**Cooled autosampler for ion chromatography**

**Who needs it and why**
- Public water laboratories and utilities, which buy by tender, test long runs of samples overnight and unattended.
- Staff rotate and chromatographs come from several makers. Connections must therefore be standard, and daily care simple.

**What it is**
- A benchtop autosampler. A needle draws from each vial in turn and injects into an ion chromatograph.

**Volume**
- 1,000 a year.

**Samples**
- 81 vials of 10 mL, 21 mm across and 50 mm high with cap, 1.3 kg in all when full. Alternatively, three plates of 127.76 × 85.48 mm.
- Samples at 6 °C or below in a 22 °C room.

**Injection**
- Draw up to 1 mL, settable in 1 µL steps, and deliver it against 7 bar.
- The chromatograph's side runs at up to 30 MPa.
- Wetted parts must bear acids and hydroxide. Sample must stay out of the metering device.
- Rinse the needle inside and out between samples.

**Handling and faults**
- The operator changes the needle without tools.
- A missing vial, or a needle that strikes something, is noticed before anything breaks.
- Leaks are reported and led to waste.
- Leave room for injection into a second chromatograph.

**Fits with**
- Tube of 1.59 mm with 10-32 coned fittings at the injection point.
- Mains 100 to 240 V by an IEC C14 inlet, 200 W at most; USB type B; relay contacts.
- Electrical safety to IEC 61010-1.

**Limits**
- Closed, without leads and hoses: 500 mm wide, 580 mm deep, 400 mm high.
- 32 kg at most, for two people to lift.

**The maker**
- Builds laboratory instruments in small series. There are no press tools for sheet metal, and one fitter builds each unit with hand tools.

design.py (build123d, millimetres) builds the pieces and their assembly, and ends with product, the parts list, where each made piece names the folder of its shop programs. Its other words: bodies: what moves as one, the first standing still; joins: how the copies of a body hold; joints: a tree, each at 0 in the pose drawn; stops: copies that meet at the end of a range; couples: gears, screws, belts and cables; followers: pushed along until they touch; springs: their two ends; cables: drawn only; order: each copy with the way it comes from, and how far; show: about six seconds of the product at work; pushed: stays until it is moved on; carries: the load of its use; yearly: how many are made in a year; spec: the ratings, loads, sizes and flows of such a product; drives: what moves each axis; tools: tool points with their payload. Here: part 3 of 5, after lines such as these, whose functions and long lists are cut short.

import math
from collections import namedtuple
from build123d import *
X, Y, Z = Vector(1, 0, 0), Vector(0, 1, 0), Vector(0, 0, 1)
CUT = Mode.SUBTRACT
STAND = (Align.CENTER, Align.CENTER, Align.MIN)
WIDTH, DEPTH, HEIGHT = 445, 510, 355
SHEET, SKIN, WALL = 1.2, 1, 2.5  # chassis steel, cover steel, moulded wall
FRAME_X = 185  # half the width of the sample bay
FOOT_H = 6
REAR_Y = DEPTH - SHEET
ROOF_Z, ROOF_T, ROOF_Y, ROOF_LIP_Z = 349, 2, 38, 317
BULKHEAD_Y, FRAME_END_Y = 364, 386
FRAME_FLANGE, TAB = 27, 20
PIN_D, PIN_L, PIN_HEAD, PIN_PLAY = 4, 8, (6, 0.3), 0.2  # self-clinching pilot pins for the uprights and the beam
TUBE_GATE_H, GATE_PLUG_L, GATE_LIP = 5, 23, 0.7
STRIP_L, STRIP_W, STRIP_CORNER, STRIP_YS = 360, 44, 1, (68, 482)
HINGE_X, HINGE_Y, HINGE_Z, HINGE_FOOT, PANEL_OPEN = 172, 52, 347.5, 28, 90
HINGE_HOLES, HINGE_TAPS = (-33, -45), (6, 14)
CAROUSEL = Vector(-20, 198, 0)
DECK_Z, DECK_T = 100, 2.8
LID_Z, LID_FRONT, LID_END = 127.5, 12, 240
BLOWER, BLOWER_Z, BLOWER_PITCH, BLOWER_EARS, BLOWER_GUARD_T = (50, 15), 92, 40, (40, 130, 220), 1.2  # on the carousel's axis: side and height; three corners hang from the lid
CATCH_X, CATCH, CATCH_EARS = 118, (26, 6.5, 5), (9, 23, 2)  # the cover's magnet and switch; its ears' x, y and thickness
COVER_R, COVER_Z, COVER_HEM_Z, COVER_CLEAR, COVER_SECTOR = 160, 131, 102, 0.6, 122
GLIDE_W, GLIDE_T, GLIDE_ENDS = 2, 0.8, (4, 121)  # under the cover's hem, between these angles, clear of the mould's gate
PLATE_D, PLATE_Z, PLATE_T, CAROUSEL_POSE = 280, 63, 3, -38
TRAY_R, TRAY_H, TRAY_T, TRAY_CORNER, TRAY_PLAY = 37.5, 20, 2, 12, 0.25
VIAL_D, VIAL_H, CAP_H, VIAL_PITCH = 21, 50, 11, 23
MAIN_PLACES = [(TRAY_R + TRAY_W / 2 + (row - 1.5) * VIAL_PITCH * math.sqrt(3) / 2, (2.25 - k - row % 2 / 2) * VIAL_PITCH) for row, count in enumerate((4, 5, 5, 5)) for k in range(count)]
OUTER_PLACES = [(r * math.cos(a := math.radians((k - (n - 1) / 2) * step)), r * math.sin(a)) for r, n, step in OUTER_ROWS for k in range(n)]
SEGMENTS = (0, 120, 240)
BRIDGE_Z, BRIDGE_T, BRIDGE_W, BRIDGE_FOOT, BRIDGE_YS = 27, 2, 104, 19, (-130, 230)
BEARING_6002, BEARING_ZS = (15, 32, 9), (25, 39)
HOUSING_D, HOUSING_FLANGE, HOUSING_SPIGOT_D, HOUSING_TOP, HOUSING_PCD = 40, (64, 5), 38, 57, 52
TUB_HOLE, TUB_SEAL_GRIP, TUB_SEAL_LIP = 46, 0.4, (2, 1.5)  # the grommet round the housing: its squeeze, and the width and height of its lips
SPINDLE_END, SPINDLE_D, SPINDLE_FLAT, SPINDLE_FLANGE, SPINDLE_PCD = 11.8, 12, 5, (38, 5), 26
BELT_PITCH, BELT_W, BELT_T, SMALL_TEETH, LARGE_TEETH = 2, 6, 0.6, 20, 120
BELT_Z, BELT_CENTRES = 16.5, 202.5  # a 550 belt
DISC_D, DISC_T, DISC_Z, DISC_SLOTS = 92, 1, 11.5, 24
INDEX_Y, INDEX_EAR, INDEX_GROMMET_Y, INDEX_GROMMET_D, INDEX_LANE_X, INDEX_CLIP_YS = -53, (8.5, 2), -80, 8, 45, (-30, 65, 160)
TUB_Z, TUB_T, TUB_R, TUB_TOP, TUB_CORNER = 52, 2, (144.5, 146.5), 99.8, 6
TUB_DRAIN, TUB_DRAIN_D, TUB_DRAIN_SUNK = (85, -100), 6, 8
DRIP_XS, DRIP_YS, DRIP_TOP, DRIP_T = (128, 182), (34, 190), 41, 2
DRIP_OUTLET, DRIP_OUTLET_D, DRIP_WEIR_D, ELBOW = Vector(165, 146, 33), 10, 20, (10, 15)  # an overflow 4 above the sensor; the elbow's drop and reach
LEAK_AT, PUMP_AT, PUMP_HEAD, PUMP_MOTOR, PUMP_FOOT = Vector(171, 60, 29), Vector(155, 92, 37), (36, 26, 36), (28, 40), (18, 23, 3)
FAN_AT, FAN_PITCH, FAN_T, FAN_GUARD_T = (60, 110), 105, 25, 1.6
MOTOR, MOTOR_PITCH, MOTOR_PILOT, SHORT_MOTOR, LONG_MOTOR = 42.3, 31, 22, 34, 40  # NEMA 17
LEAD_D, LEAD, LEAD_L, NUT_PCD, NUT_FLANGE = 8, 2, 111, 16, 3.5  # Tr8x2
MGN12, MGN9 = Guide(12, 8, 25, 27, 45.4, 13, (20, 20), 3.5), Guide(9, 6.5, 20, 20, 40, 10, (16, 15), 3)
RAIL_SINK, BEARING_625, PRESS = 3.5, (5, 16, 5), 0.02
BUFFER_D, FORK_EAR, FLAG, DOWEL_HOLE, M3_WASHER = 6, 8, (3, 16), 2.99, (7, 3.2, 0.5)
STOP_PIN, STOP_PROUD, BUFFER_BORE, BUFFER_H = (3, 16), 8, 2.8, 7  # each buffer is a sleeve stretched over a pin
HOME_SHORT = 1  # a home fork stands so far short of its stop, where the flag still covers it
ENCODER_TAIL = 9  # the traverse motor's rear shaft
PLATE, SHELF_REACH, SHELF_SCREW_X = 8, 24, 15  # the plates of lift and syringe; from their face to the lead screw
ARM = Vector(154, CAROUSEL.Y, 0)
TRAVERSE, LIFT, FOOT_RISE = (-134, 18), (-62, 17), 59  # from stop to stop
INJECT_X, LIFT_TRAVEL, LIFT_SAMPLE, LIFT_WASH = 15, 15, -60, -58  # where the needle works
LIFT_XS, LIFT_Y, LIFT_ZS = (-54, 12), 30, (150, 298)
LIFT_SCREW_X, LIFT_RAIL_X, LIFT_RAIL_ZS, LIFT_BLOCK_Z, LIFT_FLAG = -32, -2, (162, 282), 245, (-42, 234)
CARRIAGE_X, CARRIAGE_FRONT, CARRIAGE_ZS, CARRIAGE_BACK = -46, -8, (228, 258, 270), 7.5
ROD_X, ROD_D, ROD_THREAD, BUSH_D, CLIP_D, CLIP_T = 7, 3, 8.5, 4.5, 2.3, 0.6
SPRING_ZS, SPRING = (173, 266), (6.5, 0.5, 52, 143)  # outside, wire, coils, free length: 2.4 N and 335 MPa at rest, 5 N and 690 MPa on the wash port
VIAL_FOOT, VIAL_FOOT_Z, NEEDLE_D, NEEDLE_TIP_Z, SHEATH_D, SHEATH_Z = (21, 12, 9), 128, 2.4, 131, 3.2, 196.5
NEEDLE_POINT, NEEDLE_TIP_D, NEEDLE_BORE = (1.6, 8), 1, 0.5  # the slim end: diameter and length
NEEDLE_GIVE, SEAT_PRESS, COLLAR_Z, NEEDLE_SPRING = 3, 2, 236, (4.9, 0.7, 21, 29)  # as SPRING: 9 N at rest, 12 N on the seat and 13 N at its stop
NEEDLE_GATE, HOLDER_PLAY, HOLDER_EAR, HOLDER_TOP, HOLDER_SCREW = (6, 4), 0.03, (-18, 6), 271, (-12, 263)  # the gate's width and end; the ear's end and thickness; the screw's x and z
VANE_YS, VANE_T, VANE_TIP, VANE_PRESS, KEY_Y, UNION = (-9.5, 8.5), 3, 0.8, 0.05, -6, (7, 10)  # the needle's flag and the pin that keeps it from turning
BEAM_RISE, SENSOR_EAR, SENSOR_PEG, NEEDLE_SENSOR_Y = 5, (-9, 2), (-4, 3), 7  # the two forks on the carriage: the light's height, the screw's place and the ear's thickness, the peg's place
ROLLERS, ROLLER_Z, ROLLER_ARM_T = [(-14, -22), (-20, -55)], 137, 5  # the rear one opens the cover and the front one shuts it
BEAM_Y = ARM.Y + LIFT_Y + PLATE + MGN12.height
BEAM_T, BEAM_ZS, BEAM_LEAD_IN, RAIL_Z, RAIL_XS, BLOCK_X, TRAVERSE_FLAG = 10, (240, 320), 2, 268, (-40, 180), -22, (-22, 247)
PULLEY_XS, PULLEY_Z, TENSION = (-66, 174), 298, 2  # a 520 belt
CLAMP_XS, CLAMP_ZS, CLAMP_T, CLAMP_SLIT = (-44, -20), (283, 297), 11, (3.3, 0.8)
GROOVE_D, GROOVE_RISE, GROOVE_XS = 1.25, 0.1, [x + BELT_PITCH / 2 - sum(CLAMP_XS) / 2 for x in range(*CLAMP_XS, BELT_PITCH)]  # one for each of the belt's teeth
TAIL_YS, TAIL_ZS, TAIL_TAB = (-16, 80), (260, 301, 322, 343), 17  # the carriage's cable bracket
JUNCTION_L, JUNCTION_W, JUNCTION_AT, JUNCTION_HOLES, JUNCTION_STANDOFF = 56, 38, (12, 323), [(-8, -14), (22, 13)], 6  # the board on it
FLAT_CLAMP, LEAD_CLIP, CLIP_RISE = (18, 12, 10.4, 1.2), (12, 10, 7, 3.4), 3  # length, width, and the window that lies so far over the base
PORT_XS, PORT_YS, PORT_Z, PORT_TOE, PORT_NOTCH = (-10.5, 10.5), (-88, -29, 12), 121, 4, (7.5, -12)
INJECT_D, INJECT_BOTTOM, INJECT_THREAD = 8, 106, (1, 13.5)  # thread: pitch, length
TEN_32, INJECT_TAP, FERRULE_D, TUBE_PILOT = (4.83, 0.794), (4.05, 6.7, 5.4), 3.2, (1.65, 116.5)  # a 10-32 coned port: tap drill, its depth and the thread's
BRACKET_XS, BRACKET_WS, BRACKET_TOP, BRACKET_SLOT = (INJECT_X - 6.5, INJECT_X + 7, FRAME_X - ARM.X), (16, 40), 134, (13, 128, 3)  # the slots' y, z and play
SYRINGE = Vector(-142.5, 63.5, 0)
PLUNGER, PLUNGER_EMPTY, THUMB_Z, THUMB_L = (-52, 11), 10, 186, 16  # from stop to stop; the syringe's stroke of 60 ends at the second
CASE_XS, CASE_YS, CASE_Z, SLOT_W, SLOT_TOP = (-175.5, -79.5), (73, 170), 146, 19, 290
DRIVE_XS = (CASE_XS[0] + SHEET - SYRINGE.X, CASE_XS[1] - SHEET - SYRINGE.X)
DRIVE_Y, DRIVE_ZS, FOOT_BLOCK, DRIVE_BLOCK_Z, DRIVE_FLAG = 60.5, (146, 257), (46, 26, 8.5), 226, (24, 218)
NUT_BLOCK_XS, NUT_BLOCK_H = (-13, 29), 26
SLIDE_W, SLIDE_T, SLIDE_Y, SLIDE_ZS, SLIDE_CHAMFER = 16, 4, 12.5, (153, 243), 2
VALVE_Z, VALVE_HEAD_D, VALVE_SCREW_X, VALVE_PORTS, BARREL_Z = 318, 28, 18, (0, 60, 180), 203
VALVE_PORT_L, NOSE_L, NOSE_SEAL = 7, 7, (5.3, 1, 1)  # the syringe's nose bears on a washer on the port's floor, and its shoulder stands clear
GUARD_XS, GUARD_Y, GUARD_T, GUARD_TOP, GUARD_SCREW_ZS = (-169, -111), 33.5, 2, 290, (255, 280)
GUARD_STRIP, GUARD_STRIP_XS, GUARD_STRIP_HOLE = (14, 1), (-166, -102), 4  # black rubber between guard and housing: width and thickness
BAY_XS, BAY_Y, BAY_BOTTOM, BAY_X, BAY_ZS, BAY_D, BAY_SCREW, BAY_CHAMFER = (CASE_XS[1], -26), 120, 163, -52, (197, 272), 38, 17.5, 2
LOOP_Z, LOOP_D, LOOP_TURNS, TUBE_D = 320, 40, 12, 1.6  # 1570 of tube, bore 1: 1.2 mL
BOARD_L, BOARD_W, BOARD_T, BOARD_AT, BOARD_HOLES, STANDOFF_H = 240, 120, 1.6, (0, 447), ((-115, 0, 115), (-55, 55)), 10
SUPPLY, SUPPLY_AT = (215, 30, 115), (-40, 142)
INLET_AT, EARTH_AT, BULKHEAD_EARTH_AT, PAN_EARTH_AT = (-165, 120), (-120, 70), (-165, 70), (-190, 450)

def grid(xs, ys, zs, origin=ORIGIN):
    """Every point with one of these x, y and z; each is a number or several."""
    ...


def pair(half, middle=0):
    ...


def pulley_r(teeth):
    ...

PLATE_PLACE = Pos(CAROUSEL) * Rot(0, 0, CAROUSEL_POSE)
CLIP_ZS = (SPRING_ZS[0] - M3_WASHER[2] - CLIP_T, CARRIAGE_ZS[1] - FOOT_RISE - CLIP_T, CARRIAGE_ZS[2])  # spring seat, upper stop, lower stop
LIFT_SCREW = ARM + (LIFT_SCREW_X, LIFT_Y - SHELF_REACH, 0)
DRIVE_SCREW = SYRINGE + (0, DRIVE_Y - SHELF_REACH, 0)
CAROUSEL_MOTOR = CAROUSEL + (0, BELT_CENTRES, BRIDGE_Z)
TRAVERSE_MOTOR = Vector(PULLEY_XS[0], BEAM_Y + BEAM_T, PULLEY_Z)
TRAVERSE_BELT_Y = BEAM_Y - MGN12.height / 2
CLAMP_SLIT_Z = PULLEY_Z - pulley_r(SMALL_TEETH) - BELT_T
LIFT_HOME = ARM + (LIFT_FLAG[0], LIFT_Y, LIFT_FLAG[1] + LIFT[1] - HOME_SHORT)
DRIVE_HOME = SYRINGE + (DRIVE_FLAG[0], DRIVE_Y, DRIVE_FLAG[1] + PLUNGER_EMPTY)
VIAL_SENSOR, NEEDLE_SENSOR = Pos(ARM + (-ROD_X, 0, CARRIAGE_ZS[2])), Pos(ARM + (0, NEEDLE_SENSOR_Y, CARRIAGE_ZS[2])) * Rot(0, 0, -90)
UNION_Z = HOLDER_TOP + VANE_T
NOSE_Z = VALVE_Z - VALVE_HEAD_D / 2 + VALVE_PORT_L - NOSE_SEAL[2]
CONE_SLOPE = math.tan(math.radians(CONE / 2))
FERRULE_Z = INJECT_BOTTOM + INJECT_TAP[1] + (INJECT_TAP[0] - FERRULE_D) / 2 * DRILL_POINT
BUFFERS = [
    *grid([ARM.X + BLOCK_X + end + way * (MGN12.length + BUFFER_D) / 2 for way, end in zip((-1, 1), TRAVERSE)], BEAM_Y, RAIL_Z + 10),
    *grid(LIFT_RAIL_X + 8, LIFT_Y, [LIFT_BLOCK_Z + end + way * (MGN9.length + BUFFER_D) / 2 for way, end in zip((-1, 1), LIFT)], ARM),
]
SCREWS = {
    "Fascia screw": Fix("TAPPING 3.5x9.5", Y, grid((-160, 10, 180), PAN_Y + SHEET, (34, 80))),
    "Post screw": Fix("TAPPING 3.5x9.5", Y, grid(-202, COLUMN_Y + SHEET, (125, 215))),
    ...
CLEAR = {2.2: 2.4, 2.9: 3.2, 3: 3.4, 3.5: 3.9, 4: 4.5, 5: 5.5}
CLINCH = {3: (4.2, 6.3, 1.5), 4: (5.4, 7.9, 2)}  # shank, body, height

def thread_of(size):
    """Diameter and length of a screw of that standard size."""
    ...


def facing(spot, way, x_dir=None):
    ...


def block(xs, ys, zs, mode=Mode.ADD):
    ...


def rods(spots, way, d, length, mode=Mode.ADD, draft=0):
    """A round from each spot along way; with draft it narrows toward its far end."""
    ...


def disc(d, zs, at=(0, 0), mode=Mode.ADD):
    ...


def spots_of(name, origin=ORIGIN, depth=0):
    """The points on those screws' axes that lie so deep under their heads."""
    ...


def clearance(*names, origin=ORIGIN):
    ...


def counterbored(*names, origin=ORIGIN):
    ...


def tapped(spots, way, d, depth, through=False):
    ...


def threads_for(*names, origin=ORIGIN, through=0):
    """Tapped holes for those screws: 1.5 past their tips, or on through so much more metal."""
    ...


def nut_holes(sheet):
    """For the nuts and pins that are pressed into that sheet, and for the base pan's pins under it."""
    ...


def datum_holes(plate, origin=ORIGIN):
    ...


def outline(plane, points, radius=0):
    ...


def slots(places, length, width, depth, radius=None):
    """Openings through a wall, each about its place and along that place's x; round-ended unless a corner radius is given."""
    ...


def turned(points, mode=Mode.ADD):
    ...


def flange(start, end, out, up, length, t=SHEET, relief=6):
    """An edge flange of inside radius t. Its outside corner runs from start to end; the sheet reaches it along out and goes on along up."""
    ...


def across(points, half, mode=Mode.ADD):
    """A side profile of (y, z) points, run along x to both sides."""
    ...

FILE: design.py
def make_port_bracket():
    """Hangs on the right frame by a pin and one screw, which a straight key reaches through the cover's mouth."""
    (tip, shoulder, wall), (narrow, wide), (y, z, play), under = BRACKET_XS, [w / 2 for w in BRACKET_WS], BRACKET_SLOT, PORT_Z - SHEET
    with BuildPart() as part:
        extrude(outline(Plane.XY.offset(under), [(tip, -narrow), (shoulder, -wide), (wall, -wide), (wall, wide), (shoulder, wide), (tip, narrow)]), SHEET, dir=Z)
        flange((wall, -wide, under), (wall, wide, under), X, Z, BRACKET_TOP - under)
        disc(INJECT_D + 0.4, (under, PORT_Z), (INJECT_X, 0), CUT)
        # Slots, by which the port is set under the needle's path; along the path its place is taught
        for side, width in ((-1, CLEAR[4]), (1, PIN_D + PIN_PLAY)):
            slots([facing((wall, side * y, z), X, Y)], width + play, width, 2)
    return part.part


def make_beam():
    """The motor's slots set the belt's tension"""
    with BuildPart() as part:
        block(pair(FRAME_X), (BEAM_Y, BEAM_Y + BEAM_T), BEAM_ZS)
        chamfer(part.edges().filter_by(Axis.Y).group_by(Axis.Z)[0], BEAM_LEAD_IN)
        datum_holes("Beam")
        slots([facing(TRAVERSE_MOTOR, Y, X)], MOTOR_PILOT + 0.4 + TENSION, MOTOR_PILOT + 0.4, BEAM_T)
        slots([facing(spot, Y, X) for spot in spots_of("Traverse motor screw")], CLEAR[3] + TENSION, CLEAR[3], BEAM_T)
        threads_for("Traverse rail screw", "Traverse home screw", through=BEAM_T)
        rods(BUFFERS[:2], Y, DOWEL_HOLE, BEAM_T, CUT)
        tapped([Vector(PULLEY_XS[1], BEAM_Y, PULLEY_Z)], Y, 3, BEAM_T, through=True)
        threads_for("Left beam screw", "Right beam screw")
    return part.part


def make_lift_plate():
    with BuildPart() as part:
        block(LIFT_XS, (LIFT_Y, LIFT_Y + PLATE), LIFT_ZS)
        counterbored("Traverse block screw", "Belt clamp screw", origin=ARM)
        threads_for("Lift rail screw", "Lift home screw", origin=ARM, through=PLATE)
        rods([spot - ARM for spot in BUFFERS[2:]], Y, DOWEL_HOLE, PLATE, CUT)
        threads_for("Lift shelf screw", "Roller arm screw", "Cable bracket screw", origin=ARM)
        datum_holes("Lift plate", ARM)
        rods([Vector(TRAVERSE_FLAG[0], LIFT_Y, TRAVERSE_FLAG[1])], Y, DOWEL_HOLE, PLATE, CUT)
    return part.part


def make_cable_bracket():
    """Carries the carriage's board, and on its tab the flat cable's clamp; it reaches back over the beam"""
    x, (front, back), (foot, under, over_beam, top), face = LIFT_XS[0] - SHEET, TAIL_YS, TAIL_ZS, LIFT_Y + PLATE + 2
    with BuildPart() as part:
        extrude(outline(Plane.YZ.offset(x), [(LIFT_Y - 4, foot), (face, foot), (face, over_beam), (back, over_beam), (back, top), (front, top), (front, under), (LIFT_Y - 4, under)], 1), SHEET, dir=X)
        flange((x, back, over_beam), (x, back, top), Y, X, TAIL_TAB)
        clearance("Cable bracket screw", origin=ARM)
        rods(spots_of("Carriage board screw", ARM), X, CLINCH[3][0], 10, CUT)
    return part.part

def make_carriage_board():
    """Parts the flat cable to the lift's motor and three sensors"""
    with BuildPart() as part:
        with BuildSketch():
            RectangleRounded(JUNCTION_L, JUNCTION_W, 2)
            with Locations(*JUNCTION_HOLES):
                Circle(1.6, mode=CUT)
        extrude(amount=BOARD_T)
    return part.part


def make_motor_shelf():
    """Carries the lead screw's motor on lift and syringe; about the screw"""
    with BuildPart() as part:
        block(pair(21), (-21, SHELF_REACH + PLATE), (0, PLATE))
        turned([(0, 0), (MOTOR_PILOT / 2 + 0.05, 0), (MOTOR_PILOT / 2 + 0.05, PLATE - 0.3), (MOTOR_PILOT / 2 + 0.35, PLATE), (0, PLATE)], CUT)
        counterbored("Lift motor screw", origin=LIFT_SCREW + Z * LIFT_ZS[1])
        clearance("Lift shelf screw", origin=LIFT_SCREW + Z * LIFT_ZS[1])
    return part.part


def make_lift_carriage():
    back, (foot, under, top) = LIFT_Y - MGN9.height, CARRIAGE_ZS
    with BuildPart() as part:
        block((CARRIAGE_X, LIFT_XS[1]), (CARRIAGE_FRONT, back), (foot, top))
        block((CARRIAGE_X, LIFT_XS[1]), (CARRIAGE_FRONT, back - CARRIAGE_BACK), (foot, under), CUT)
        disc(10.2, (under, top), (LIFT_SCREW_X, LIFT_Y - SHELF_REACH), CUT)
        rods(grid(pair(ROD_X), 0, under), Z, BUSH_D - PRESS, top - under, CUT)
        # The gate for the needle's holder, and beside it the seat of the foot's spring, round the right bush
        block(pair(NEEDLE_GATE[0] / 2), (CARRIAGE_FRONT, NEEDLE_GATE[1]), (under, top), CUT)
        block((0, LIFT_XS[1]), (CARRIAGE_FRONT, NEEDLE_GATE[1]), (under, SPRING_ZS[1]), CUT)
        tapped([Vector(HOLDER_SCREW[0], CARRIAGE_FRONT, HOLDER_SCREW[1])], Y, 3, THUMB_L - HOLDER_EAR[1] + 1.5)
        rods([(sensor * Pos(*SENSOR_PEG)).position - ARM for sensor in (VIAL_SENSOR, NEEDLE_SENSOR)], -Z, 2, 2.5, CUT)
        threads_for("Lift nut screw", "Vial sensor screw", "Needle sensor screw", origin=ARM)
        clearance("Lift block screw", origin=ARM)
        rods([Vector(LIFT_FLAG[0], back, LIFT_FLAG[1])], -Y, DOWEL_HOLE, CARRIAGE_BACK, CUT)
    return part.part


def make_belt_clamp():
    """The belt's lower run slides sideways into the slit, each of its twelve teeth into a groove, and a set screw keeps it there"""
    front, run = LIFT_Y + PLATE, CLAMP_SLIT_Z + CLAMP_SLIT[1]
    with BuildPart() as part:
        block(CLAMP_XS, (front, front + CLAMP_T), CLAMP_ZS)
        block(CLAMP_XS, (front + CLAMP_SLIT[0], front + CLAMP_T), (CLAMP_SLIT_Z, run), CUT)
        rods(grid([sum(CLAMP_XS) / 2 + x for x in GROOVE_XS], front + CLAMP_SLIT[0], run + GROOVE_RISE), Y, GROOVE_D, CLAMP_T, CUT)
        threads_for("Belt clamp screw", origin=ARM, through=CLAMP_T)
        tapped([Vector(sum(CLAMP_XS) / 2, TRAVERSE_BELT_Y - ARM.Y, run)], Z, 3, CLAMP_ZS[1] - run, through=True)
    return part.part


def make_roller_arm():
    """Its two rollers take the cover's grip between them, and it passes left of the vial foot."""
    ((x0, y0), (x1, y1)), back, under, edge = ROLLERS, LIFT_Y + PLATE + 3, LIFT_ZS[0] - ROLLER_ARM_T, -VIAL_FOOT[0] / 2 - 2.5
    plan = [(x1 + 7, y1 - 7), (x1 + 7, y0 - 12), (x0 + 7, y0 - 5), (x0 + 7, y0 + 5), (edge, y0 + 12), (edge, back), (edge - 30, back), (edge - 30, LIFT_Y - 6), (x1 - 9, y0), (x1 - 7, y1 - 7)]
    with BuildPart() as part:
        extrude(outline(Plane.XY.offset(under), plan, 4), ROLLER_ARM_T, dir=Z)
        clearance("Roller arm screw", origin=ARM)
        threads_for("Roller screw", origin=ARM, through=ROLLER_ARM_T)
    return part.part


def make_vial_foot():
    """Holds the vial down and guides the needle."""
    with BuildPart() as part:
        Box(*VIAL_FOOT, align=STAND)
        disc(NEEDLE_D + 0.2, (0, VIAL_FOOT[2]), mode=CUT)
        tapped(grid(pair(ROD_X), 0, 0), Z, 3, VIAL_FOOT[2], through=True)
    return part.part


def make_foot_rod():
    """Ground bar, threaded into the foot and grooved for the clips."""
    r, foot, top = ROD_D / 2, VIAL_FOOT_Z + 0.5, CLIP_ZS[-1] + 3
    with BuildPart() as part:
        turned([(0, foot), (r - 0.3, foot), (r, foot + 0.3), (r, top - 0.3), (r - 0.3, top), (0, top)])
        for z in CLIP_ZS:
            turned([(CLIP_D / 2, z), (ROD_D, z), (ROD_D, z + CLIP_T + 0.05), (CLIP_D / 2, z + CLIP_T + 0.05)], CUT)
    return part.part


def coil(spring, fitted):
    with BuildPart() as part:
        disc(spring[0], (0, fitted))
        disc(spring[0] - 2 * spring[1], (0, fitted), mode=CUT)
    return part.part


def make_foot_spring():
    return coil(SPRING, SPRING_ZS[1] - SPRING_ZS[0])


def make_needle_spring():
    return coil(NEEDLE_SPRING, CARRIAGE_ZS[1] - COLLAR_Z)


def make_needle_holder():
    """The needle slides in its tongue, under which the spring bears; with the thumb screw out, it is raised and drawn to the front with the needle"""
    (gate, end), (left, thick), zs = NEEDLE_GATE, HOLDER_EAR, (CARRIAGE_ZS[1], HOLDER_TOP)
    half = gate / 2 - HOLDER_PLAY
    with BuildPart() as part:
        block(pair(half), (CARRIAGE_FRONT, end - 0.5), zs)
        block((left, half), (CARRIAGE_FRONT - thick, CARRIAGE_FRONT), zs)
        disc(NEEDLE_D + 0.1, zs, mode=CUT)
        disc(DOWEL_HOLE, zs, (0, KEY_Y), CUT)
        rods([Vector(HOLDER_SCREW[0], CARRIAGE_FRONT, HOLDER_SCREW[1])], -Y, 3.1, thick, CUT)
    return part.part


def make_needle_flag():
    """Pressed on the needle; its tip lies in the fork 1 under the light, and so shuts it off after a third of the needle's give"""
    (heel, tip), half = VANE_YS, NEEDLE_GATE[0] / 2
    with BuildPart() as part:
        extrude(outline(Plane.XY, [(-half, heel), (half, heel), (half, 0), (VANE_TIP / 2, tip), (-VANE_TIP / 2, tip), (-half, 0)]), VANE_T, dir=Z)
        disc(NEEDLE_D - VANE_PRESS, (0, VANE_T), mode=CUT)
        disc(FLAG[0] + 0.2, (0, VANE_T), (0, KEY_Y), CUT)
    return part.part


# ---------------------------------------------------------------- syringe unit and valve bay


def make_syringe_housing():
    (x0, x1), (y0, y1) = CASE_XS, CASE_YS
    with BuildPart() as part:
        block(CASE_XS, (y0, y0 + SHEET), (CASE_Z, ROOF_Z - 6))
        for x, out in ((x0, -X), (x1, X)):
            flange((x, y0, CASE_Z), (x, y0, ROOF_Z - 6), out, Y, y1 - y0)
            block((x, x - out.X * SHEET), (y0 + 12, y1), (ROOF_Z - 6, ROOF_Z))
            flange((x, y0 + 12, ROOF_Z), (x, y1, ROOF_Z), Z, -out, TAB)
        half = SLOT_W / 2
        slot = [(-half - 2, CASE_Z), (half + 2, CASE_Z), (half, CASE_Z + 2), (half, SLOT_TOP), (-half, SLOT_TOP), (-half, CASE_Z + 2)]
        extrude(outline(Plane.XZ.offset(-y0), [(SYRINGE.X + x, z) for x, z in slot]), SHEET, dir=Y, mode=CUT)
        rods([Vector(SYRINGE.X, y0, VALVE_Z)], Y, VALVE_HEAD_D + 0.5, SHEET, CUT)
        clearance("Right case screw", "Left case screw", "Stay screw", "Syringe valve screw")
        nut_holes("Syringe housing")
    return part.part


def make_syringe_plate():
    with BuildPart() as part:
        block(DRIVE_XS, (DRIVE_Y, DRIVE_Y + PLATE), DRIVE_ZS)
        threads_for("Syringe rail screw", "Syringe home screw", origin=SYRINGE, through=PLATE)
        threads_for("Syringe shelf screw", "Right case screw", "Left case screw", origin=SYRINGE)
        clearance("Foot block screw", origin=SYRINGE)
        datum_holes("Syringe plate", SYRINGE)
    return part.part


def make_foot_block():
    """Seats the lead screw's bearing and is the plunger's lower stop"""
    (depth, height, cheek), floor = FOOT_BLOCK, DRIVE_ZS[0] + PLATE
    with BuildPart() as part:
        block(DRIVE_XS, (DRIVE_Y - depth, DRIVE_Y), (DRIVE_ZS[0], DRIVE_ZS[0] + height))
        block((DRIVE_XS[0] + cheek, DRIVE_XS[1] - cheek), (DRIVE_Y - depth, DRIVE_Y), (floor, floor + height), CUT)
        disc(BEARING_625[1] - PRESS / 2, (floor - BEARING_625[2], floor), (0, DRIVE_Y - SHELF_REACH), CUT)
        disc(12, (DRIVE_ZS[0], floor), (0, DRIVE_Y - SHELF_REACH), CUT)
        threads_for("Foot block screw", origin=SYRINGE)
        threads_for("Right case screw", "Stay screw", origin=SYRINGE, through=3)
    return part.part


def make_nut_block():
    """The plunger's carriage"""
    back = DRIVE_Y - MGN9.height
    with BuildPart() as part:
        block(NUT_BLOCK_XS, (SLIDE_Y, back), pair(NUT_BLOCK_H / 2, DRIVE_BLOCK_Z))
        disc(10.2, pair(NUT_BLOCK_H / 2, DRIVE_BLOCK_Z), (0, DRIVE_Y - SHELF_REACH), CUT)
        counterbored("Syringe block screw", origin=SYRINGE)
        threads_for("Syringe nut screw", "Slide screw", origin=SYRINGE)
        rods([Vector(DRIVE_FLAG[0], back, DRIVE_FLAG[1])], -Y, DOWEL_HOLE, 10, CUT)
    return part.part


def make_slide_plate():
    face = SLIDE_Y - SLIDE_T
    with BuildPart() as part:
        block(pair(SLIDE_W / 2), (face, SLIDE_Y), SLIDE_ZS)
        chamfer(part.edges().filter_by(Axis.Y).group_by(Axis.Z)[0], SLIDE_CHAMFER)
        block(pair(SLIDE_W / 2), (4.5, face), pair(6, THUMB_Z))
        tapped([Vector(0, 0, THUMB_Z)], Y, 3, SLIDE_Y, through=True)
        with Locations(*[facing(spot, -Y) for spot in spots_of("Slide screw", SYRINGE)]):
            CounterSinkHole(CLEAR[3] / 2, 3.36, SLIDE_T, 90)
    return part.part


def make_guard():
    """The clear shield before the syringe."""
    (x0, x1), foot, back, t = GUARD_XS, DECK_Z + 0.5, CASE_YS[0] - GUARD_STRIP[1], GUARD_T
    with BuildPart() as part:
        block(GUARD_XS, (GUARD_Y, GUARD_Y + t), (foot, GUARD_TOP))
        for x, out in ((x0, -X), (x1, X)):
            flange((x, GUARD_Y, foot), (x, GUARD_Y, GUARD_TOP), out, Y, back - GUARD_Y, t)
        flange((x1 - t, back, CASE_Z), (x1 - t, back, GUARD_TOP), Y, X, 22, t)
        block(pair(3, x1), (CASE_YS[0] - 12, CASE_YS[0]), (foot, CASE_Z), CUT)  # clears the carousel cover
        clearance("Guard screw")
    return part.part


def make_guard_strip():
    """Its y is the height above the bench."""
    with BuildPart() as part:
        with BuildSketch():
            with Locations((0, (CASE_Z + GUARD_TOP) / 2)):
                RectangleRounded(GUARD_STRIP[0], GUARD_TOP - CASE_Z, STRIP_CORNER)
            with Locations(*[(0, z) for z in GUARD_SCREW_ZS]):
                Circle(GUARD_STRIP_HOLE / 2, mode=CUT)
        extrude(amount=GUARD_STRIP[1])
    return part.part


def make_valve_plate():
    """A channel that hangs from the roof, with its deep left flange screwed to the syringe housing."""
    (x0, x1), foot = BAY_XS, BAY_BOTTOM + BAY_CHAMFER + 2
    face = [(x0, BAY_BOTTOM), (x1 - BAY_CHAMFER - 3 * SHEET, BAY_BOTTOM), (x1 - 3 * SHEET, BAY_BOTTOM + BAY_CHAMFER), (x1, BAY_BOTTOM + BAY_CHAMFER), (x1, ROOF_Z), (x0, ROOF_Z)]
    with BuildPart() as part:
        extrude(outline(Plane.XZ.offset(-BAY_Y), face), SHEET, dir=Y)
        flange((x1, BAY_Y, foot), (x1, BAY_Y, ROOF_Z - 6), X, Y, 25)
        flange((x0, BAY_Y, foot), (x0, BAY_Y, ROOF_Z - 6), -X, Y, CASE_YS[1] - BAY_Y, relief=foot - BAY_BOTTOM)
        flange((x0 + 6, BAY_Y, ROOF_Z), (x1 - 6, BAY_Y, ROOF_Z), Z, Y, TAB + 1)
        rods(grid(BAY_X, BAY_Y, BAY_ZS), Y, BAY_D, SHEET, CUT)
        rods(spots_of("Right case screw")[-1:], X, 6.2, SHEET, CUT)  # clears that screw's head
        clearance("Blank screw", "Injection valve screw", "Valve plate screw")
        nut_holes("Valve plate")
    return part.part


def make_valve_blank():
    with BuildPart() as part:
        with BuildSketch(Plane((BAY_X, BAY_Y + SHEET, BAY_ZS[0]), X, Y)):
            RectangleRounded(45, 48, 2)
        extrude(amount=SHEET)
        nut_holes("Valve blank")
    return part.part


def make_controller_board():
    with BuildPart() as part:
        with BuildSketch():
            RectangleRounded(BOARD_L, BOARD_W, 2)
            with Locations(*grid(*BOARD_HOLES, 0)):
                Circle(1.6, mode=CUT)
        extrude(amount=BOARD_T)
    return part.part


# ---------------------------------------------------------------- bought parts, to their catalogue sizes

HEADS = {"ISO7380": {3: (5.7, 1.65), 4: (7.6, 2.2), 5: (9.5, 2.75)}, "ISO7045": {3: (5.6, 2.4), 4: (8, 3.1)}, "ISO4762": {3: (5.5, 3)}, "ISO10642": {3: (6.72, 1.86)}, "WOOD": {3: (6, 1.5)}, "TAPPING": {2.2: (4.2, 1.8), 2.9: (5.5, 2.4), 3.5: (6.6, 2.9)}}
QUARTER = (6.35, 0.907)  # 1/4-28 UNF


def make_screw(size):
    kind, (d, length) = size.split()[0], thread_of(size)
    across_head, high = HEADS[kind][d]
    r, (taper, tip) = across_head / 2, {"TAPPING": (0.4, 0.8), "WOOD": (0.46, 1.2)}.get(kind, (0.12, 0.12))
    shank = [(0, -length), (d / 2 - taper * d, -length), (d / 2, tip * d - length)]
    head = {
        **dict.fromkeys(("ISO10642", "WOOD"), [(d / 2, -high), (r, 0), (0, 0)]),
        "ISO4762": [(d / 2, 0), (r, 0), (r, high - 0.3), (r - 0.3, high), (0, high)],
        "ISO7380": [(d / 2, 0), (r, 0), (r, 0.15 * high), (0.8 * r, 0.6 * high), (0.42 * r, high), (0, high)],
    }.get(kind, [(d / 2, 0), (r, 0), (r, 0.45 * high), (0.6 * r, high), (0, high)])
    with BuildPart() as part:
        turned(shank + head)
        with BuildSketch(Plane.XY.offset(head[-1][1])):
            if kind in ("ISO7045", "TAPPING", "WOOD"):
                Rectangle(0.9 * d, 0.2 * d)
                Rectangle(0.2 * d, 0.9 * d)
            else:
                RegularPolygon(d * (0.41 if kind == "ISO4762" else 0.31), 6, major_radius=False)
        extrude(amount=-0.6 * high, mode=CUT)
    return part.part


def make_ring(outside, bore, high):
    """A washer, spacer, bush, seal or bearing ring."""
    with BuildPart() as part:
        disc(outside, (0, high))
        disc(bore, (0, high), mode=CUT)
    return part.part


def make_tub_seal():
    """Snaps into the tub's floor, which stands on z = 0, and is squeezed between it and the housing."""
    bore, r, (wide, high) = HOUSING_D / 2 - TUB_SEAL_GRIP, TUB_HOLE / 2, TUB_SEAL_LIP
    with BuildPart() as part:
        turned([(bore + 1, -high), (r + wide, -high), (r + wide, 0), (r, 0), (r, TUB_T), (r + wide, TUB_T), (r + wide - 1, TUB_T + high), (bore, TUB_T + high), (bore, 1 - high)])
    return part.part


def make_hex(flats, bore, high):
    """A nut, or a pillar; a pillar is tapped at its ends only but drawn tapped through"""
    with BuildPart() as part:
        with BuildSketch():
            RegularPolygon(flats / 2, 6, major_radius=False, rotation=30)
            Circle(bore / 2, mode=CUT)
        extrude(amount=high)
    return part.part


def make_pin(d, length, below=False):
    with BuildPart() as part:
        disc(d, (-length, 0) if below else (0, length))
        chamfer(part.edges().filter_by(GeomType.CIRCLE), 0.3)
    return part.part


def make_pilot_pin():
    """Its head is squeezed into the sheet, which flows into a groove behind it; here it lies on the sheet"""
    r, head = PIN_D / 2, PIN_HEAD[0] / 2
    with BuildPart() as part:
        turned([(0, -PIN_HEAD[1]), (head, -PIN_HEAD[1]), (head, 0), (r, 0), (r, PIN_L - 1.5), (r - 0.7, PIN_L), (0, PIN_L)])
    return part.part


def make_clinch_nut(d):
    shank, body, high = CLINCH[d]
    with BuildPart() as part:
        turned([(d / 2, -0.9), (shank / 2, -0.9), (shank / 2, 0), (body / 2, 0), (body / 2, high), (d / 2, high)])
    return part.part


def make_clip():
    with BuildPart() as part:
        disc(6, (0, CLIP_T))
        disc(CLIP_D, (0, CLIP_T), mode=CUT)
        extrude(outline(Plane.XY, [(-0.95, 0), (0.95, 0), (0.95, 1.2), (2, 3), (-2, 3), (-0.95, 1.2)]), CLIP_T, dir=Z, mode=CUT)
    return part.part


def motor_holes():
    return grid(pair(MOTOR_PITCH / 2), pair(MOTOR_PITCH / 2), 0)


def make_stator(length, shaft, encoder=False):
    """NEMA 17, its face on z = 0 and its socket toward +y."""
    with BuildPart() as part:
        for low, high, corner in ((-length, 8 - length, 4), (8 - length, -8, 6), (-8, 0, 4)):
            with BuildSketch(Plane.XY.offset(low)) as section:
                Rectangle(MOTOR, MOTOR)
                chamfer(section.vertices(), corner)
            extrude(amount=high - low)
        disc(MOTOR_PILOT, (0, 2))
        disc(shaft + 0.1, (4 - length, 2), mode=CUT)
        rods(motor_holes(), -Z, 3, 4.6, CUT)
        block(pair(8), (MOTOR / 2, MOTOR / 2 + 6), (1 - length, 9 - length))
        if encoder:
            rods(grid(pair(16), 0, -length), Z, 3, 5, CUT)
            disc(shaft + 0.1, (-length, 0), mode=CUT)
    return part.part


def make_rotor(length, reach, tail=-4.1):
    with BuildPart() as part:
        disc(5, (-length - tail, reach))
        chamfer(part.edges().sort_by(Axis.Z)[-1], 0.4)
        block((2, 3), pair(3), (2.2, reach), CUT)
    return part.part


def make_lead_screw():
    """The shaft of a linear stepper, with a journal at its tip."""
    r = LEAD_D / 2
    with BuildPart() as part:
        turned([(0, 4.1 - SHORT_MOTOR), (r, 4.1 - SHORT_MOTOR), (r, LEAD_L), (2.5, LEAD_L), (2.5, LEAD_L + 4.6), (2.1, LEAD_L + 5), (0, LEAD_L + 5)])
    return part.part


def make_lead_nut():
    with BuildPart() as part:
        turned([(LEAD_D / 2, -11), (4.6, -11), (5.05, -10.5), (5.05, 0), (11, 0), (11, NUT_FLANGE), (LEAD_D / 2, NUT_FLANGE)])
        rods(grid(pair(NUT_PCD / 2), 0, 0), Z, CLEAR[3], NUT_FLANGE, CUT)
    return part.part


def make_encoder():
    with BuildPart() as part:
        with BuildSketch():
            SlotOverall(40, 8)
        extrude(amount=2)
        disc(24, (0, 11))
        block(pair(7), (8, 17), (2, 9))
        disc(21, (1, ENCODER_TAIL + 1), mode=CUT)
        disc(6, (0, 1), mode=CUT)
        rods(grid(pair(16), 0, 0), Z, CLEAR[3], 2, CUT)
    return part.part


def make_code_wheel():
    """The encoder's disc, on a hub that is pushed on the motor's rear shaft."""
    with BuildPart() as part:
        disc(9, (1.5, ENCODER_TAIL - 0.5))
        disc(20, (5, 5.6))
        disc(5 - PRESS, (0, ENCODER_TAIL), mode=CUT)
    return part.part


def toothed(teeth, zs):
    r = pulley_r(teeth)
    with BuildSketch(Plane.XY.offset(zs[0])) as sketch:
        Circle(r)
        with PolarLocations(r - 0.2, teeth):
            Circle(0.55, mode=CUT)
    extrude(sketch.sketch, zs[1] - zs[0])


def make_motor_pulley():
    """About the middle of the belt, its hub toward -z."""
    with BuildPart() as part:
        toothed(SMALL_TEETH, pair(3.5))
        disc(16, (-8, -3.5))
        disc(16, (3.5, 4.5))
        disc(5, (-8, 4.5), mode=CUT)
        rods([Vector(0, 0, -5.8)], X, 3, 9, CUT)
    return part.part


def make_large_pulley():
    with BuildPart() as part:
        toothed(LARGE_TEETH, pair(3.3))
        for zs in ((-4, -3.3), (3.3, 4)):
            disc(80, zs)
        disc(20, (4, BEARING_ZS[0] - BELT_Z))
        disc(BEARING_6002[0] + 0.2, (BEARING_ZS[0] - BELT_Z - 0.01, 20), mode=CUT)
        with BuildSketch(Plane.XY.offset(-4)):
            Circle(SPINDLE_D / 2)
            split(bisect_by=Plane.YZ.offset(SPINDLE_FLAT), keep=Keep.BOTTOM)
        extrude(amount=20, mode=CUT)
    return part.part


def make_idler():
    with BuildPart() as part:
        toothed(SMALL_TEETH, pair(3.5))
        for zs in ((-4.3, -3.5), (3.5, 4.3)):
            disc(16, zs)
        disc(5.06, pair(5), mode=CUT)
    return part.part


def make_idler_stud():
    face = -MGN12.height / 2
    with BuildPart() as part:
        turned([(0, face - 6), (1.5, face - 6), (1.5, face), (4, face), (4, -4.35), (2.5, -4.35), (2.5, 4.35), (4, 4.35), (4, 5.8), (0, 5.8)])
    return part.part


def make_belt(teeth, centres):
    """The belt's back, from a small pulley at the origin to another along x; its teeth aren't drawn"""
    with BuildPart() as part:
        with BuildSketch():
            for grow, mode in ((BELT_T, Mode.ADD), (0, CUT)):
                a, b = pulley_r(SMALL_TEETH) + grow, pulley_r(teeth) + grow
                way = Vector((a - b) / centres, math.sqrt(1 - ((a - b) / centres) ** 2))
                near, far = way * a, way * b + X * centres
                with BuildLine():
                    ThreePointArc(near, (-a, 0), (near.X, -near.Y))
                    Line((near.X, -near.Y), (far.X, -far.Y))
                    ThreePointArc((far.X, -far.Y), (centres + b, 0), far)
                    Line(far, near)
                make_face(mode=mode)
        extrude(amount=BELT_W / 2, both=True)
    return part.part


def rail_section(guide, play=0):
    w, h = guide.rail_w / 2 + play, guide.rail_h + play
    side = [(w, 0), (w, h - 3), (w - 0.8, h - 2.2), (w, h - 1.4), (w, h)]
    return outline(Plane.YZ, side + [(-y, z) for y, z in reversed(side)])


def make_rail(guide, length, first):
    holes = grid([first + k * guide.pitch for k in range(int((length - first - 3) // guide.pitch) + 1)], 0, guide.rail_h)
    with BuildPart() as part:
        extrude(rail_section(guide), length, dir=X)
        rods(holes, -Z, 3.5, guide.rail_h, CUT)
        rods(holes, -Z, 6, RAIL_SINK, CUT)
    return part.part


def block_holes(guide):
    return grid(pair(guide.holes[0] / 2), pair(guide.holes[1] / 2), guide.height)


def make_guide_block(guide):
    under = guide.height - guide.rail_h - (1.5 if guide == MGN9 else 2)
    with BuildPart() as part:
        block(pair(guide.length / 2 - 5), pair(guide.width / 2), (under, guide.height))
        block(pair(guide.length / 2), pair(guide.width / 2 - 0.3), (under, guide.height - 0.4))
        extrude(rail_section(guide, 0.04), guide.length, both=True, mode=CUT)
        rods(block_holes(guide), -Z, 3, guide.tap, CUT)
    return part.part


def make_buffer():
    with BuildPart() as part:
        disc(BUFFER_D, (0, BUFFER_H))
        disc(BUFFER_BORE, (0, BUFFER_H), mode=CUT)
    return part.part


def make_fork_sensor():
    """On z = 0; the flag runs along x."""
    with BuildPart() as part:
        block(pair(3), pair(7), (0, 9))
        block(pair(3), pair(2.5), (2.5, 9), CUT)
        block((3, 12), pair(4), (0, 2))
        block((12, 17), pair(4), (0, 5))
        disc(CLEAR[3], (0, 2), (FORK_EAR, 0), CUT)
    return part.part


def make_index_sensor():
    """Hangs under z = 0 by two ears; its slot opens toward +y."""
    top, (ear, thick) = BRIDGE_Z - BRIDGE_T, INDEX_EAR
    with BuildPart() as part:
        block(pair(5), (-5, 11.5), (DISC_Z - 3 - top, 0))
        block(pair(ear + 3.5), pair(3.5), (-thick, 0))
        block(pair(5), (5, 12), (DISC_Z - 1 - top, DISC_Z + 2 - top), CUT)
        rods(grid(pair(ear), 0, 0), -Z, CLEAR[3], thick, CUT)
    return part.part


def make_small_fork():
    """On z = 0, with its light across the origin and its slot open toward +x; a peg keeps it square."""
    (ear, thick), high = SENSOR_EAR, BEAM_RISE + 2
    with BuildPart() as part:
        block((-5.5, 2), pair(4.5), (0, high))
        block((-2.5, 2), pair(2), (0, high), CUT)
        block((ear - 3, -5.5), pair(3.5), (0, thick))
        disc(CLEAR[3], (0, thick), (ear, 0), CUT)
        disc(1.9, (-1.5, 0), SENSOR_PEG)
    return part.part


def make_needle():
    """Above the foot's stroke it has a steel sheath, whose collar takes the spring and whose upper end is its stop; below, it buckles at 28 N"""
    r, sheath, collar, bore, (point, slim) = NEEDLE_D / 2, SHEATH_D / 2, NEEDLE_SPRING[0] / 2, NEEDLE_BORE / 2, NEEDLE_POINT
    tip, stop, top = NEEDLE_TIP_Z, CARRIAGE_ZS[1] - NEEDLE_GIVE, UNION_Z + UNION[1] / 2
    with BuildPart() as part:
        turned([(bore, tip), (NEEDLE_TIP_D / 2, tip), (point / 2, tip + 2), (point / 2, tip + slim - 2), (r, tip + slim), (r, SHEATH_Z), (sheath, SHEATH_Z), (sheath, COLLAR_Z - 2),
                (collar, COLLAR_Z - 2), (collar, COLLAR_Z), (sheath, COLLAR_Z), (sheath, stop), (r, stop), (r, top), (bore, top)])
    return part.part


def make_needle_union():
    """Its ferrules grip the needle and the buffer line; it rests on the flag, and that on the holder."""
    d, high = UNION
    with BuildPart() as part:
        turned([(NEEDLE_D / 2, 0), (d / 2, 0), (d / 2, high), (TUBE_D / 2, high), (TUBE_D / 2, high / 2), (NEEDLE_D / 2, high / 2)])
    return part.part


def make_buffer_loop():
    """Tube wound on a spool whose back lies on z = 0; both ends come out through the front flange. The turns are drawn as one ring"""
    core, wound = LOOP_D / 2, 2 + LOOP_TURNS * TUBE_D
    with BuildPart() as part:
        turned([(CLEAR[4] / 2, 0), (core + 3, 0), (core + 3, 2), (core + TUBE_D, 2), (core + TUBE_D, wound), (core + 3, wound), (core + 3, wound + 2), (core - 2, wound + 2), (core - 2, 2), (CLEAR[4] / 2, 2)])
    return part.part


def make_barrel():
    """1 mL over a stroke of 60."""
    neck = NOSE_Z - NOSE_L
    with BuildPart() as part:
        turned([(1.55, BARREL_Z), (6.5, BARREL_Z), (7, BARREL_Z + 0.5), (7, BARREL_Z + 11), (5.5, BARREL_Z + 11), (5.5, BARREL_Z + 18), (4.5, BARREL_Z + 18), (4.5, neck - 9), (5.5, neck - 9), (5.5, neck),
                (QUARTER[0] / 2, neck), (QUARTER[0] / 2, NOSE_Z), (0.5, NOSE_Z), (0.5, neck - 10), (2.3, neck - 10), (2.3, BARREL_Z + 5), (1.55, BARREL_Z + 5)])
    return part.part


def make_plunger():
    tip = NOSE_Z - NOSE_L - 10.3 - PLUNGER[1]
    with BuildPart() as part:
        block(pair(4.5), pair(4.5), pair(5, THUMB_Z))
        disc(3, (THUMB_Z + 5, tip - 5))
        disc(4.56, (tip - 5, tip))
        rods([Vector(0, -5, THUMB_Z)], Y, 3.2, 10, CUT)
    return part.part


def make_thumb_screw():
    with BuildPart() as part:
        disc(11, (0, 5))
        with PolarLocations(5.7, 18):
            Cylinder(0.55, 5, align=STAND, mode=CUT)
        disc(3, (-THUMB_L, 0))
    return part.part


VALVE_REACH = CASE_YS[0] + SHEET - SYRINGE.Y


def valve_port(angle, depth=0):
    return Vector(VALVE_HEAD_D / 2 - depth, 0, VALVE_REACH).rotate(Axis.Z, angle)


def make_syringe_valve():
    """Its geared stepper lies behind z = 0, its ported head before it."""
    with BuildPart() as part:
        block(pair(22), pair(16), (-55, 0))
        block(pair(7), pair(4), (-61, -55))
        disc(VALVE_HEAD_D, (0, 2 * VALVE_REACH))
        disc(10.06, (-10, 30), mode=CUT)
        for angle in (*VALVE_PORTS, 270):
            rods([valve_port(angle)], -X.rotate(Axis.Z, angle), QUARTER[0], VALVE_PORT_L, CUT)
        rods(grid(pair(VALVE_SCREW_X), 0, 0), -Z, 3, 8, CUT)
    return part.part


def make_valve_plug():
    with BuildPart() as part:
        disc(10, (-9.95, 2 * VALVE_REACH + 1))
        block(pair(0.6), (-5, 2), (2 * VALVE_REACH, 2 * VALVE_REACH + 1), CUT)
    return part.part


def make_fitting():
    """The nut presses its ferrule on the port's floor, and its head stands clear."""
    r, floor = QUARTER[0] / 2, -VALVE_PORT_L
    with BuildPart() as part:
        turned([(0.85, floor), (2.5, floor), (2.5, floor + 1.5), (r, floor + 1.5), (r, 1), (4, 1), (4, 7), (0.85, 7)])
    return part.part


def make_port_fitting():
    """A one-piece fitting: its slim nose closes on the tube in the port's cone."""
    r, (drill, _, depth), bore, cone = TEN_32[0] / 2, INJECT_TAP, TUBE_D / 2, FERRULE_Z - INJECT_BOTTOM
    with BuildPart() as part:
        turned([(0, -0.5), (r, -0.5), (r, depth - 0.8), (drill / 2 - 0.1, depth - 0.4), (FERRULE_D / 2, depth), (FERRULE_D / 2, cone), (bore + 0.15, cone + (FERRULE_D / 2 - bore - 0.15) / CONE_SLOPE), (0, cone + (FERRULE_D / 2 - bore - 0.15) / CONE_SLOPE)])
        with BuildSketch(Plane.XY.offset(-3)):
            RegularPolygon(QUARTER[0] / 2, 6, major_radius=False)
        extrude(amount=2.5)
        disc(TUBE_D, (-3, 12), mode=CUT)
    return part.part


def injection_port(k, z=30):
    return Vector(10.5, 0, z).rotate(Axis.Z, 60 * k)


def make_injection_valve():
    with BuildPart() as part:
        block(pair(22), pair(22), (-54, 0))
        disc(34, (0, 22))
        rods([injection_port(k, 22) for k in range(6)], Z, 7, 8)
        rods([injection_port(k) for k in range(6)], -Z, 1.7, 12, CUT)
        disc(8.06, (-54, 12), mode=CUT)
        rods([Vector(s * BAY_SCREW, -s * BAY_SCREW, 0) for s in (-1, 1)], -Z, 3, 8, CUT)
    return part.part


def make_injection_rotor():
    with BuildPart() as part:
        disc(8, (-57, 11.95))
        block((0, 14), pair(2), (-57, -55))
    return part.part


def make_hinge_leaf():
    """The fixed half of a concealed torque hinge, about its pin; the lug in front is the stop."""
    under = ROOF_Z - HINGE_Z
    with BuildPart() as part:
        block(pair(9), (-9, 5), (-4, 5))
        block(pair(9), (5, 19), (-5, under))
        block(pair(3.05), (-9, 5), (-5, 3), CUT)
        block(pair(3.05), (-4.5, 5), (3, 5), CUT)
        rods([Vector(-4, 0, 0)], X, 4, 8)
        rods(grid(pair(HINGE_TAPS[0]), HINGE_TAPS[1], under), -Z, 3, 6, CUT)
    return part.part


def make_hinge_arm():
    foot = -HINGE_FOOT
    with BuildPart() as part:
        across([(-3, 0), (-3, -22), (foot, -22), (foot, -26), (3, -26), (3, 0)], 3)
        rods([Vector(-3, 0, 0)], X, 8, 6)
        block(pair(6), (foot, foot + 3), (-52, -22))
        rods([Vector(-3, 0, 0)], X, 4, 6, CUT)
        rods(grid(0, foot, HINGE_HOLES), Y, CLEAR[3.5], 3, CUT)
    return part.part


def make_box(size):
    with BuildPart() as part:
        Box(*size, align=STAND)
    return part.part


def make_stud_sensor(d, high):
    """A thermistor probe or thermal cut-out on an M4 stud."""
    with BuildPart() as part:
        disc(d, (0, high))
        disc(4, (-6, 0))
    return part.part

def make_drain_nipple():
    """Its head lies flush in the tub's countersink, its neck is squeezed in the hole, and its lip snaps under the floor."""
    neck, head = TUB_DRAIN_D / 2 + 0.2, TUB_DRAIN_SUNK / 2
    with BuildPart() as part:
        turned([(1.5, -18), (2.3, -18), (2.8, -14), (2.3, -14), (2.3, -7), (3.8, -TUB_T), (neck, -TUB_T), (neck, neck - head - 0.2), (head, -0.2), (head, 0), (1.5, 0)])
    return part.part


def make_drain_elbow():
    """Snaps into the drip tray's floor, whose upper face is z = 0; its spigot points along x."""
    r, (drop, reach) = DRIP_OUTLET_D / 2 + 0.2, ELBOW
    with BuildPart() as part:
        turned([(0, -drop - 4), (4, -drop - 4), (4, -DRIP_T - 2), (r + 1, -DRIP_T), (r, -DRIP_T), (r, 0), (r + 1, 0), (r + 0.5, 0.5), (0, 0.5)])
        rods([Z * -drop], X, 6.4, reach)
        disc(5, (-drop - 2.5, 1), mode=CUT)
        rods([Z * -drop], X, 4.6, reach, CUT)
    return part.part


def make_leak_sensor():
    with BuildPart() as part:
        block(pair(7), pair(10), (0, 10))
        disc(6.4, (0, 8), mode=CUT)
        disc(CLEAR[2.9], (0, 10), mode=CUT)
    return part.part


def make_pump():
    """The head has its inlet on the left and its outlet on the right; the motor lies behind it, over the foot."""
    (wide, long, high), (ear_x, ear_y, thick) = PUMP_HEAD, PUMP_FOOT
    with BuildPart() as part:
        Box(*PUMP_HEAD, align=STAND)
        rods([Vector(0, long / 2, high / 2)], Y, *PUMP_MOTOR)
        rods([Vector(-wide / 2 - 8, 0, high / 2)], X, 4.5, wide + 16)
        block(pair(ear_x + 4), (long / 2, ear_y + 6), (0, thick))
        rods(grid(pair(ear_x), ear_y, 0), Z, CLEAR[2.9], thick, CUT)
    return part.part


def blower_holes():
    return grid(pair(BLOWER_PITCH / 2), pair(BLOWER_PITCH / 2), 0)


def make_blower_case():
    """Axial; it blows down, past the struts on z = 0."""
    side, high = BLOWER
    with BuildPart() as part:
        with BuildSketch():
            RectangleRounded(side, side, 4)
            Circle(side / 2 - 1, mode=CUT)
        extrude(amount=high)
        with BuildSketch():
            Circle(11)
            with PolarLocations(17.5, 4, 45):
                Rectangle(15, 2.5)
        extrude(amount=2)
        disc(4, (2, high - 4))
        rods(blower_holes(), Z, 3.4, high, CUT)
    return part.part


def make_blower_wheel():
    side, high = BLOWER
    with BuildPart() as part:
        with PolarLocations(16.5, 7), Locations(Pos(0, 0, high / 2 + 0.5) * Rot(40, 0, 0)):
            Box(15, 13, 0.8)
        disc(side - 3.5, (0, high), mode=Mode.INTERSECT)
        disc(23, (2.05, high - 1))
        disc(4.06, (2, high - 3.95), mode=CUT)
    return part.part


def make_blower_guard():
    with BuildPart() as part:
        with BuildSketch():
            for r in range(22, 5, -5):
                Circle(r + 0.6)
                Circle(r - 0.6, mode=CUT)
            with PolarLocations(17, 4, 45):
                Rectangle(21, 2)
            with Locations(*blower_holes()):
                Circle(3.2)
                Circle(1.7, mode=CUT)
        extrude(amount=BLOWER_GUARD_T)
    return part.part


def make_catch():
    """Hangs under z = 0. It draws the cover shut from 1 degree, and its switch closes within 1.5; the arm doesn't leave the ports unless it has."""
    (wide, deep, high), (ear_x, ear_y, thick), face = CATCH, CATCH_EARS, LID_FRONT - 0.5
    with BuildPart() as part:
        block(pair(wide / 2), (face, face + deep), (-high, 0))
        block(pair(wide / 2), (face, ear_y + 4), (-thick, 0))
        rods(grid(pair(ear_x), ear_y, 0), -Z, CLEAR[2.2], thick, CUT)
    return part.part


def make_glide_strip():
    """The cover's hem rides on it over the deck's step, and it shuts the gap there against the room's air."""
    r, under = COVER_R - WALL / 2, COVER_HEM_Z - GLIDE_T
    with BuildPart() as part:
        revolve(outline(Plane.XZ.rotated((0, 0, -GLIDE_ENDS[0])), [(r - GLIDE_W / 2, under), (r + GLIDE_W / 2, under), (r + GLIDE_W / 2, COVER_HEM_Z), (r - GLIDE_W / 2, COVER_HEM_Z)]), -Axis.Z, GLIDE_ENDS[1] - GLIDE_ENDS[0])
    return part.part


def make_cable_clip(length, width, *window):
    """Stuck on by z = 0; the cable runs through it along y. It is drawn shut"""
    with BuildPart() as part:
        Box(length, width, 1, align=STAND)
        Box(window[0] + 2.4, width, CLIP_RISE + window[1] / 2 + 1.2, align=STAND)
        block(pair(window[0] / 2), pair(width), pair(window[1] / 2, CLIP_RISE), CUT)
    return part.part


def make_supply():
    """Lies against y = 0; its terminals are at the -x end."""
    length, deep, high = SUPPLY
    with BuildPart() as part:
        block(pair(length / 2), (0, deep), pair(high / 2))
        block((-length / 2, 14 - length / 2), (14, deep), pair(high / 2 - 4), CUT)
        slots([facing((10 * k, deep, 0), Y, Z) for k in range(2, 9)], 80, 4, 1.5)
        rods(grid(pair(75), 0, pair(25)), Y, 4, 6, CUT)
    return part.part


def make_inlet():
    """C14 socket, fuse drawer and rocker switch; its flange lies on z = 0."""
    with BuildPart() as part:
        with BuildSketch():
            RectangleRounded(48, 56, 4)
        extrude(amount=3)
        with BuildSketch():
            RectangleRounded(28, 50, 2)
        extrude(amount=-32)
        extrude(outline(Plane.XY.offset(3), [(-12, -23), (12, -23), (12, -11), (8, -7), (-8, -7), (-12, -11)]), 16, dir=-Z, mode=CUT)
        for x, y in ((-7, -17), (7, -17), (0, -13)):
            block(pair(1, x), pair(2, y), (-13, 0))
        block(pair(11), (-4, 5), (3, 4))
        block(pair(10), (9, 22), (3, 6))
        rods(grid(pair(20), 0, 0), Z, CLEAR[3], 3, CUT)
    return part.part


def fan_holes():
    return grid(pair(FAN_PITCH / 2), pair(FAN_PITCH / 2), 0)


def make_fan_frame():
    with BuildPart() as part:
        with BuildSketch():
            RectangleRounded(120, 120, 6)
            Circle(58, mode=CUT)
        extrude(amount=FAN_T)
        with BuildSketch():
            Circle(21)
            with PolarLocations(39, 4, 45):
                Rectangle(42, 4)
        extrude(amount=3)
        disc(8, (3, 18))
        rods(fan_holes(), Z, 4.4, FAN_T, CUT)
    return part.part


def make_impeller():
    with BuildPart() as part:
        with PolarLocations(38, 7), Locations(Pos(0, 0, 14) * Rot(32, 0, 0)):
            Box(36, 26, 1.2)
        disc(113, (0, FAN_T), mode=Mode.INTERSECT)
        disc(48, (3.05, 23))
        disc(8.06, (3, 18.05), mode=CUT)
    return part.part


def make_fan_guard():
    with BuildPart() as part:
        with BuildSketch():
            for r in range(57, 8, -7):
                Circle(r + 0.8)
                Circle(r - 0.8, mode=CUT)
            with PolarLocations(41, 4, 45):
                Rectangle(66, 2.4)
            with Locations(*fan_holes()):
                Circle(4.5)
                Circle(CLEAR[4] / 2, mode=CUT)
        extrude(amount=FAN_GUARD_T)
    return part.part


def make_grommet(hole, t=SHEET):
    r = hole / 2
    with BuildPart() as part:
        turned([(r - 2, -1.5), (r + 2, -1.5), (r + 2, 0), (r, 0), (r, t), (r + 2, t), (r + 2, t + 1.5), (r - 2, t + 1.5)])
    return part.part


def make_gate_plug():
    """Its lips grip the edges of the tube column's gate, and it keeps the tubes in."""
    with BuildPart() as part:
        block((0, GATE_PLUG_L), (-GATE_LIP, SHEET + GATE_LIP), pair(TUBE_GATE_H / 2 + GATE_LIP))
        for side in (-1, 1):
            block((0, GATE_PLUG_L), (0.1, SHEET - 0.1), (side * TUBE_GATE_H / 2, side * TUBE_GATE_H), CUT)
    return part.part


def make_earth_lug():
    with BuildPart() as part:
        disc(9, (0, 1))
        block((-16, -3), pair(2.5), (0, 1))
        disc(4.3, (0, 1), mode=CUT)
    return part.part


def make_vial():
    r, neck = VIAL_D / 2, VIAL_D / 2 - 1.5
    with BuildPart() as part:
        turned([(0, 0), (r - 1, 0), (r, 1), (r, VIAL_H - CAP_H - 1), (neck, VIAL_H - CAP_H), (neck, VIAL_H - 1), (neck - 1, VIAL_H - 1), (neck - 1, VIAL_H - CAP_H - 1), (r - 1, VIAL_H - CAP_H - 2), (r - 1, 1), (0, 1)])
    return part.part


def make_vial_cap():
    """The needle goes through its split septum, which is drawn open"""
    r, neck = VIAL_D / 2, VIAL_D / 2 - 1.5
    with BuildPart() as part:
        turned([(neck, VIAL_H - CAP_H), (r, VIAL_H - CAP_H), (r, VIAL_H - 0.7), (r - 0.7, VIAL_H), (3, VIAL_H), (3, VIAL_H - 1), (neck, VIAL_H - 1)])
    return part.part


# ---------------------------------------------------------------- where the copies stand


def screws(name):
    screw = make_screw(SCREWS[name].size)
    return [facing(spot, SCREWS[name].way) * screw for spot in SCREWS[name].spots]


def copies(piece, places):
    return [(place if isinstance(place, Location) else Pos(place)) * piece for place in places]


def on_wall(spot, along):
    """On a face that looks to the front, with its x along that way."""
    return facing(spot, -Y, along)


TRAY_PLACES = [PLATE_PLACE * Rot(0, 0, a) * Pos(0, 0, PLATE_Z + PLATE_T) for a in SEGMENTS]
OUTER_TRAY_PLACES = [place * Rot(0, 0, -60) for place in TRAY_PLACES]
VIAL_PLACES = [tray_place * Pos(x, y, TRAY_T) for tray_place, places in ((TRAY_PLACES[0], MAIN_PLACES), (OUTER_TRAY_PLACES[0], OUTER_PLACES)) for x, y in places]
SPINDLE_PLACE = Pos(CAROUSEL) * Rot(0, 0, CAROUSEL_POSE)
CAROUSEL_MOTOR_PLACE = facing(CAROUSEL_MOTOR, -Z, -X)
TRAVERSE_MOTOR_PLACE = on_wall(TRAVERSE_MOTOR, X)
PULLEY_PLACES = [facing(CAROUSEL_MOTOR + Z * (BELT_Z - BRIDGE_Z), -Z, -X), on_wall((PULLEY_XS[0], TRAVERSE_BELT_Y, PULLEY_Z), X)]
IDLER_PLACE = on_wall((PULLEY_XS[1], TRAVERSE_BELT_Y, PULLEY_Z), X)
LINEAR_MOTOR_PLACES = [facing(screw + Z * (top + PLATE), -Z, along) for screw, top, along in ((LIFT_SCREW, LIFT_ZS[1], X), (DRIVE_SCREW, DRIVE_ZS[1], -X))]
ENCODER_PLACE = facing(TRAVERSE_MOTOR + Y * SHORT_MOTOR, Y, -X)
VALVE_PLACE = on_wall((SYRINGE.X, CASE_YS[0] + SHEET, VALVE_Z), X)
INJECTION_PLACE = on_wall((BAY_X, BAY_Y + SHEET, BAY_ZS[1]), X)
HINGE_PLACES = grid(pair(HINGE_X), HINGE_Y, HINGE_Z)
FAN_PLACE = on_wall((FAN_AT[0], REAR_Y, FAN_AT[1]), X)
EARTH_PLACES = [on_wall((EARTH_AT[0], DEPTH, EARTH_AT[1]), X), facing((BULKHEAD_EARTH_AT[0], BULKHEAD_Y, BULKHEAD_EARTH_AT[1]), Y, -X), facing((*PAN_EARTH_AT, FOOT_H), Z, Y)]
FLAG_PLACES = [facing(spot, -Y) for spot in (ARM + (TRAVERSE_FLAG[0], LIFT_Y + PLATE + 9.5, TRAVERSE_FLAG[1]), LIFT_HOME - (0, 3.5, LIFT[1] - HOME_SHORT), DRIVE_HOME - (0, 3.5, PLUNGER_EMPTY))]
CLIP_PLACES = [ARM + (x, 0, z) for x, z in zip((ROD_X, -ROD_X, ROD_X), CLIP_ZS)]  # the left rod's top is bare: it is the vial sensor's flag
BEARING_PLACES = grid(0, 0, BEARING_ZS, CAROUSEL)
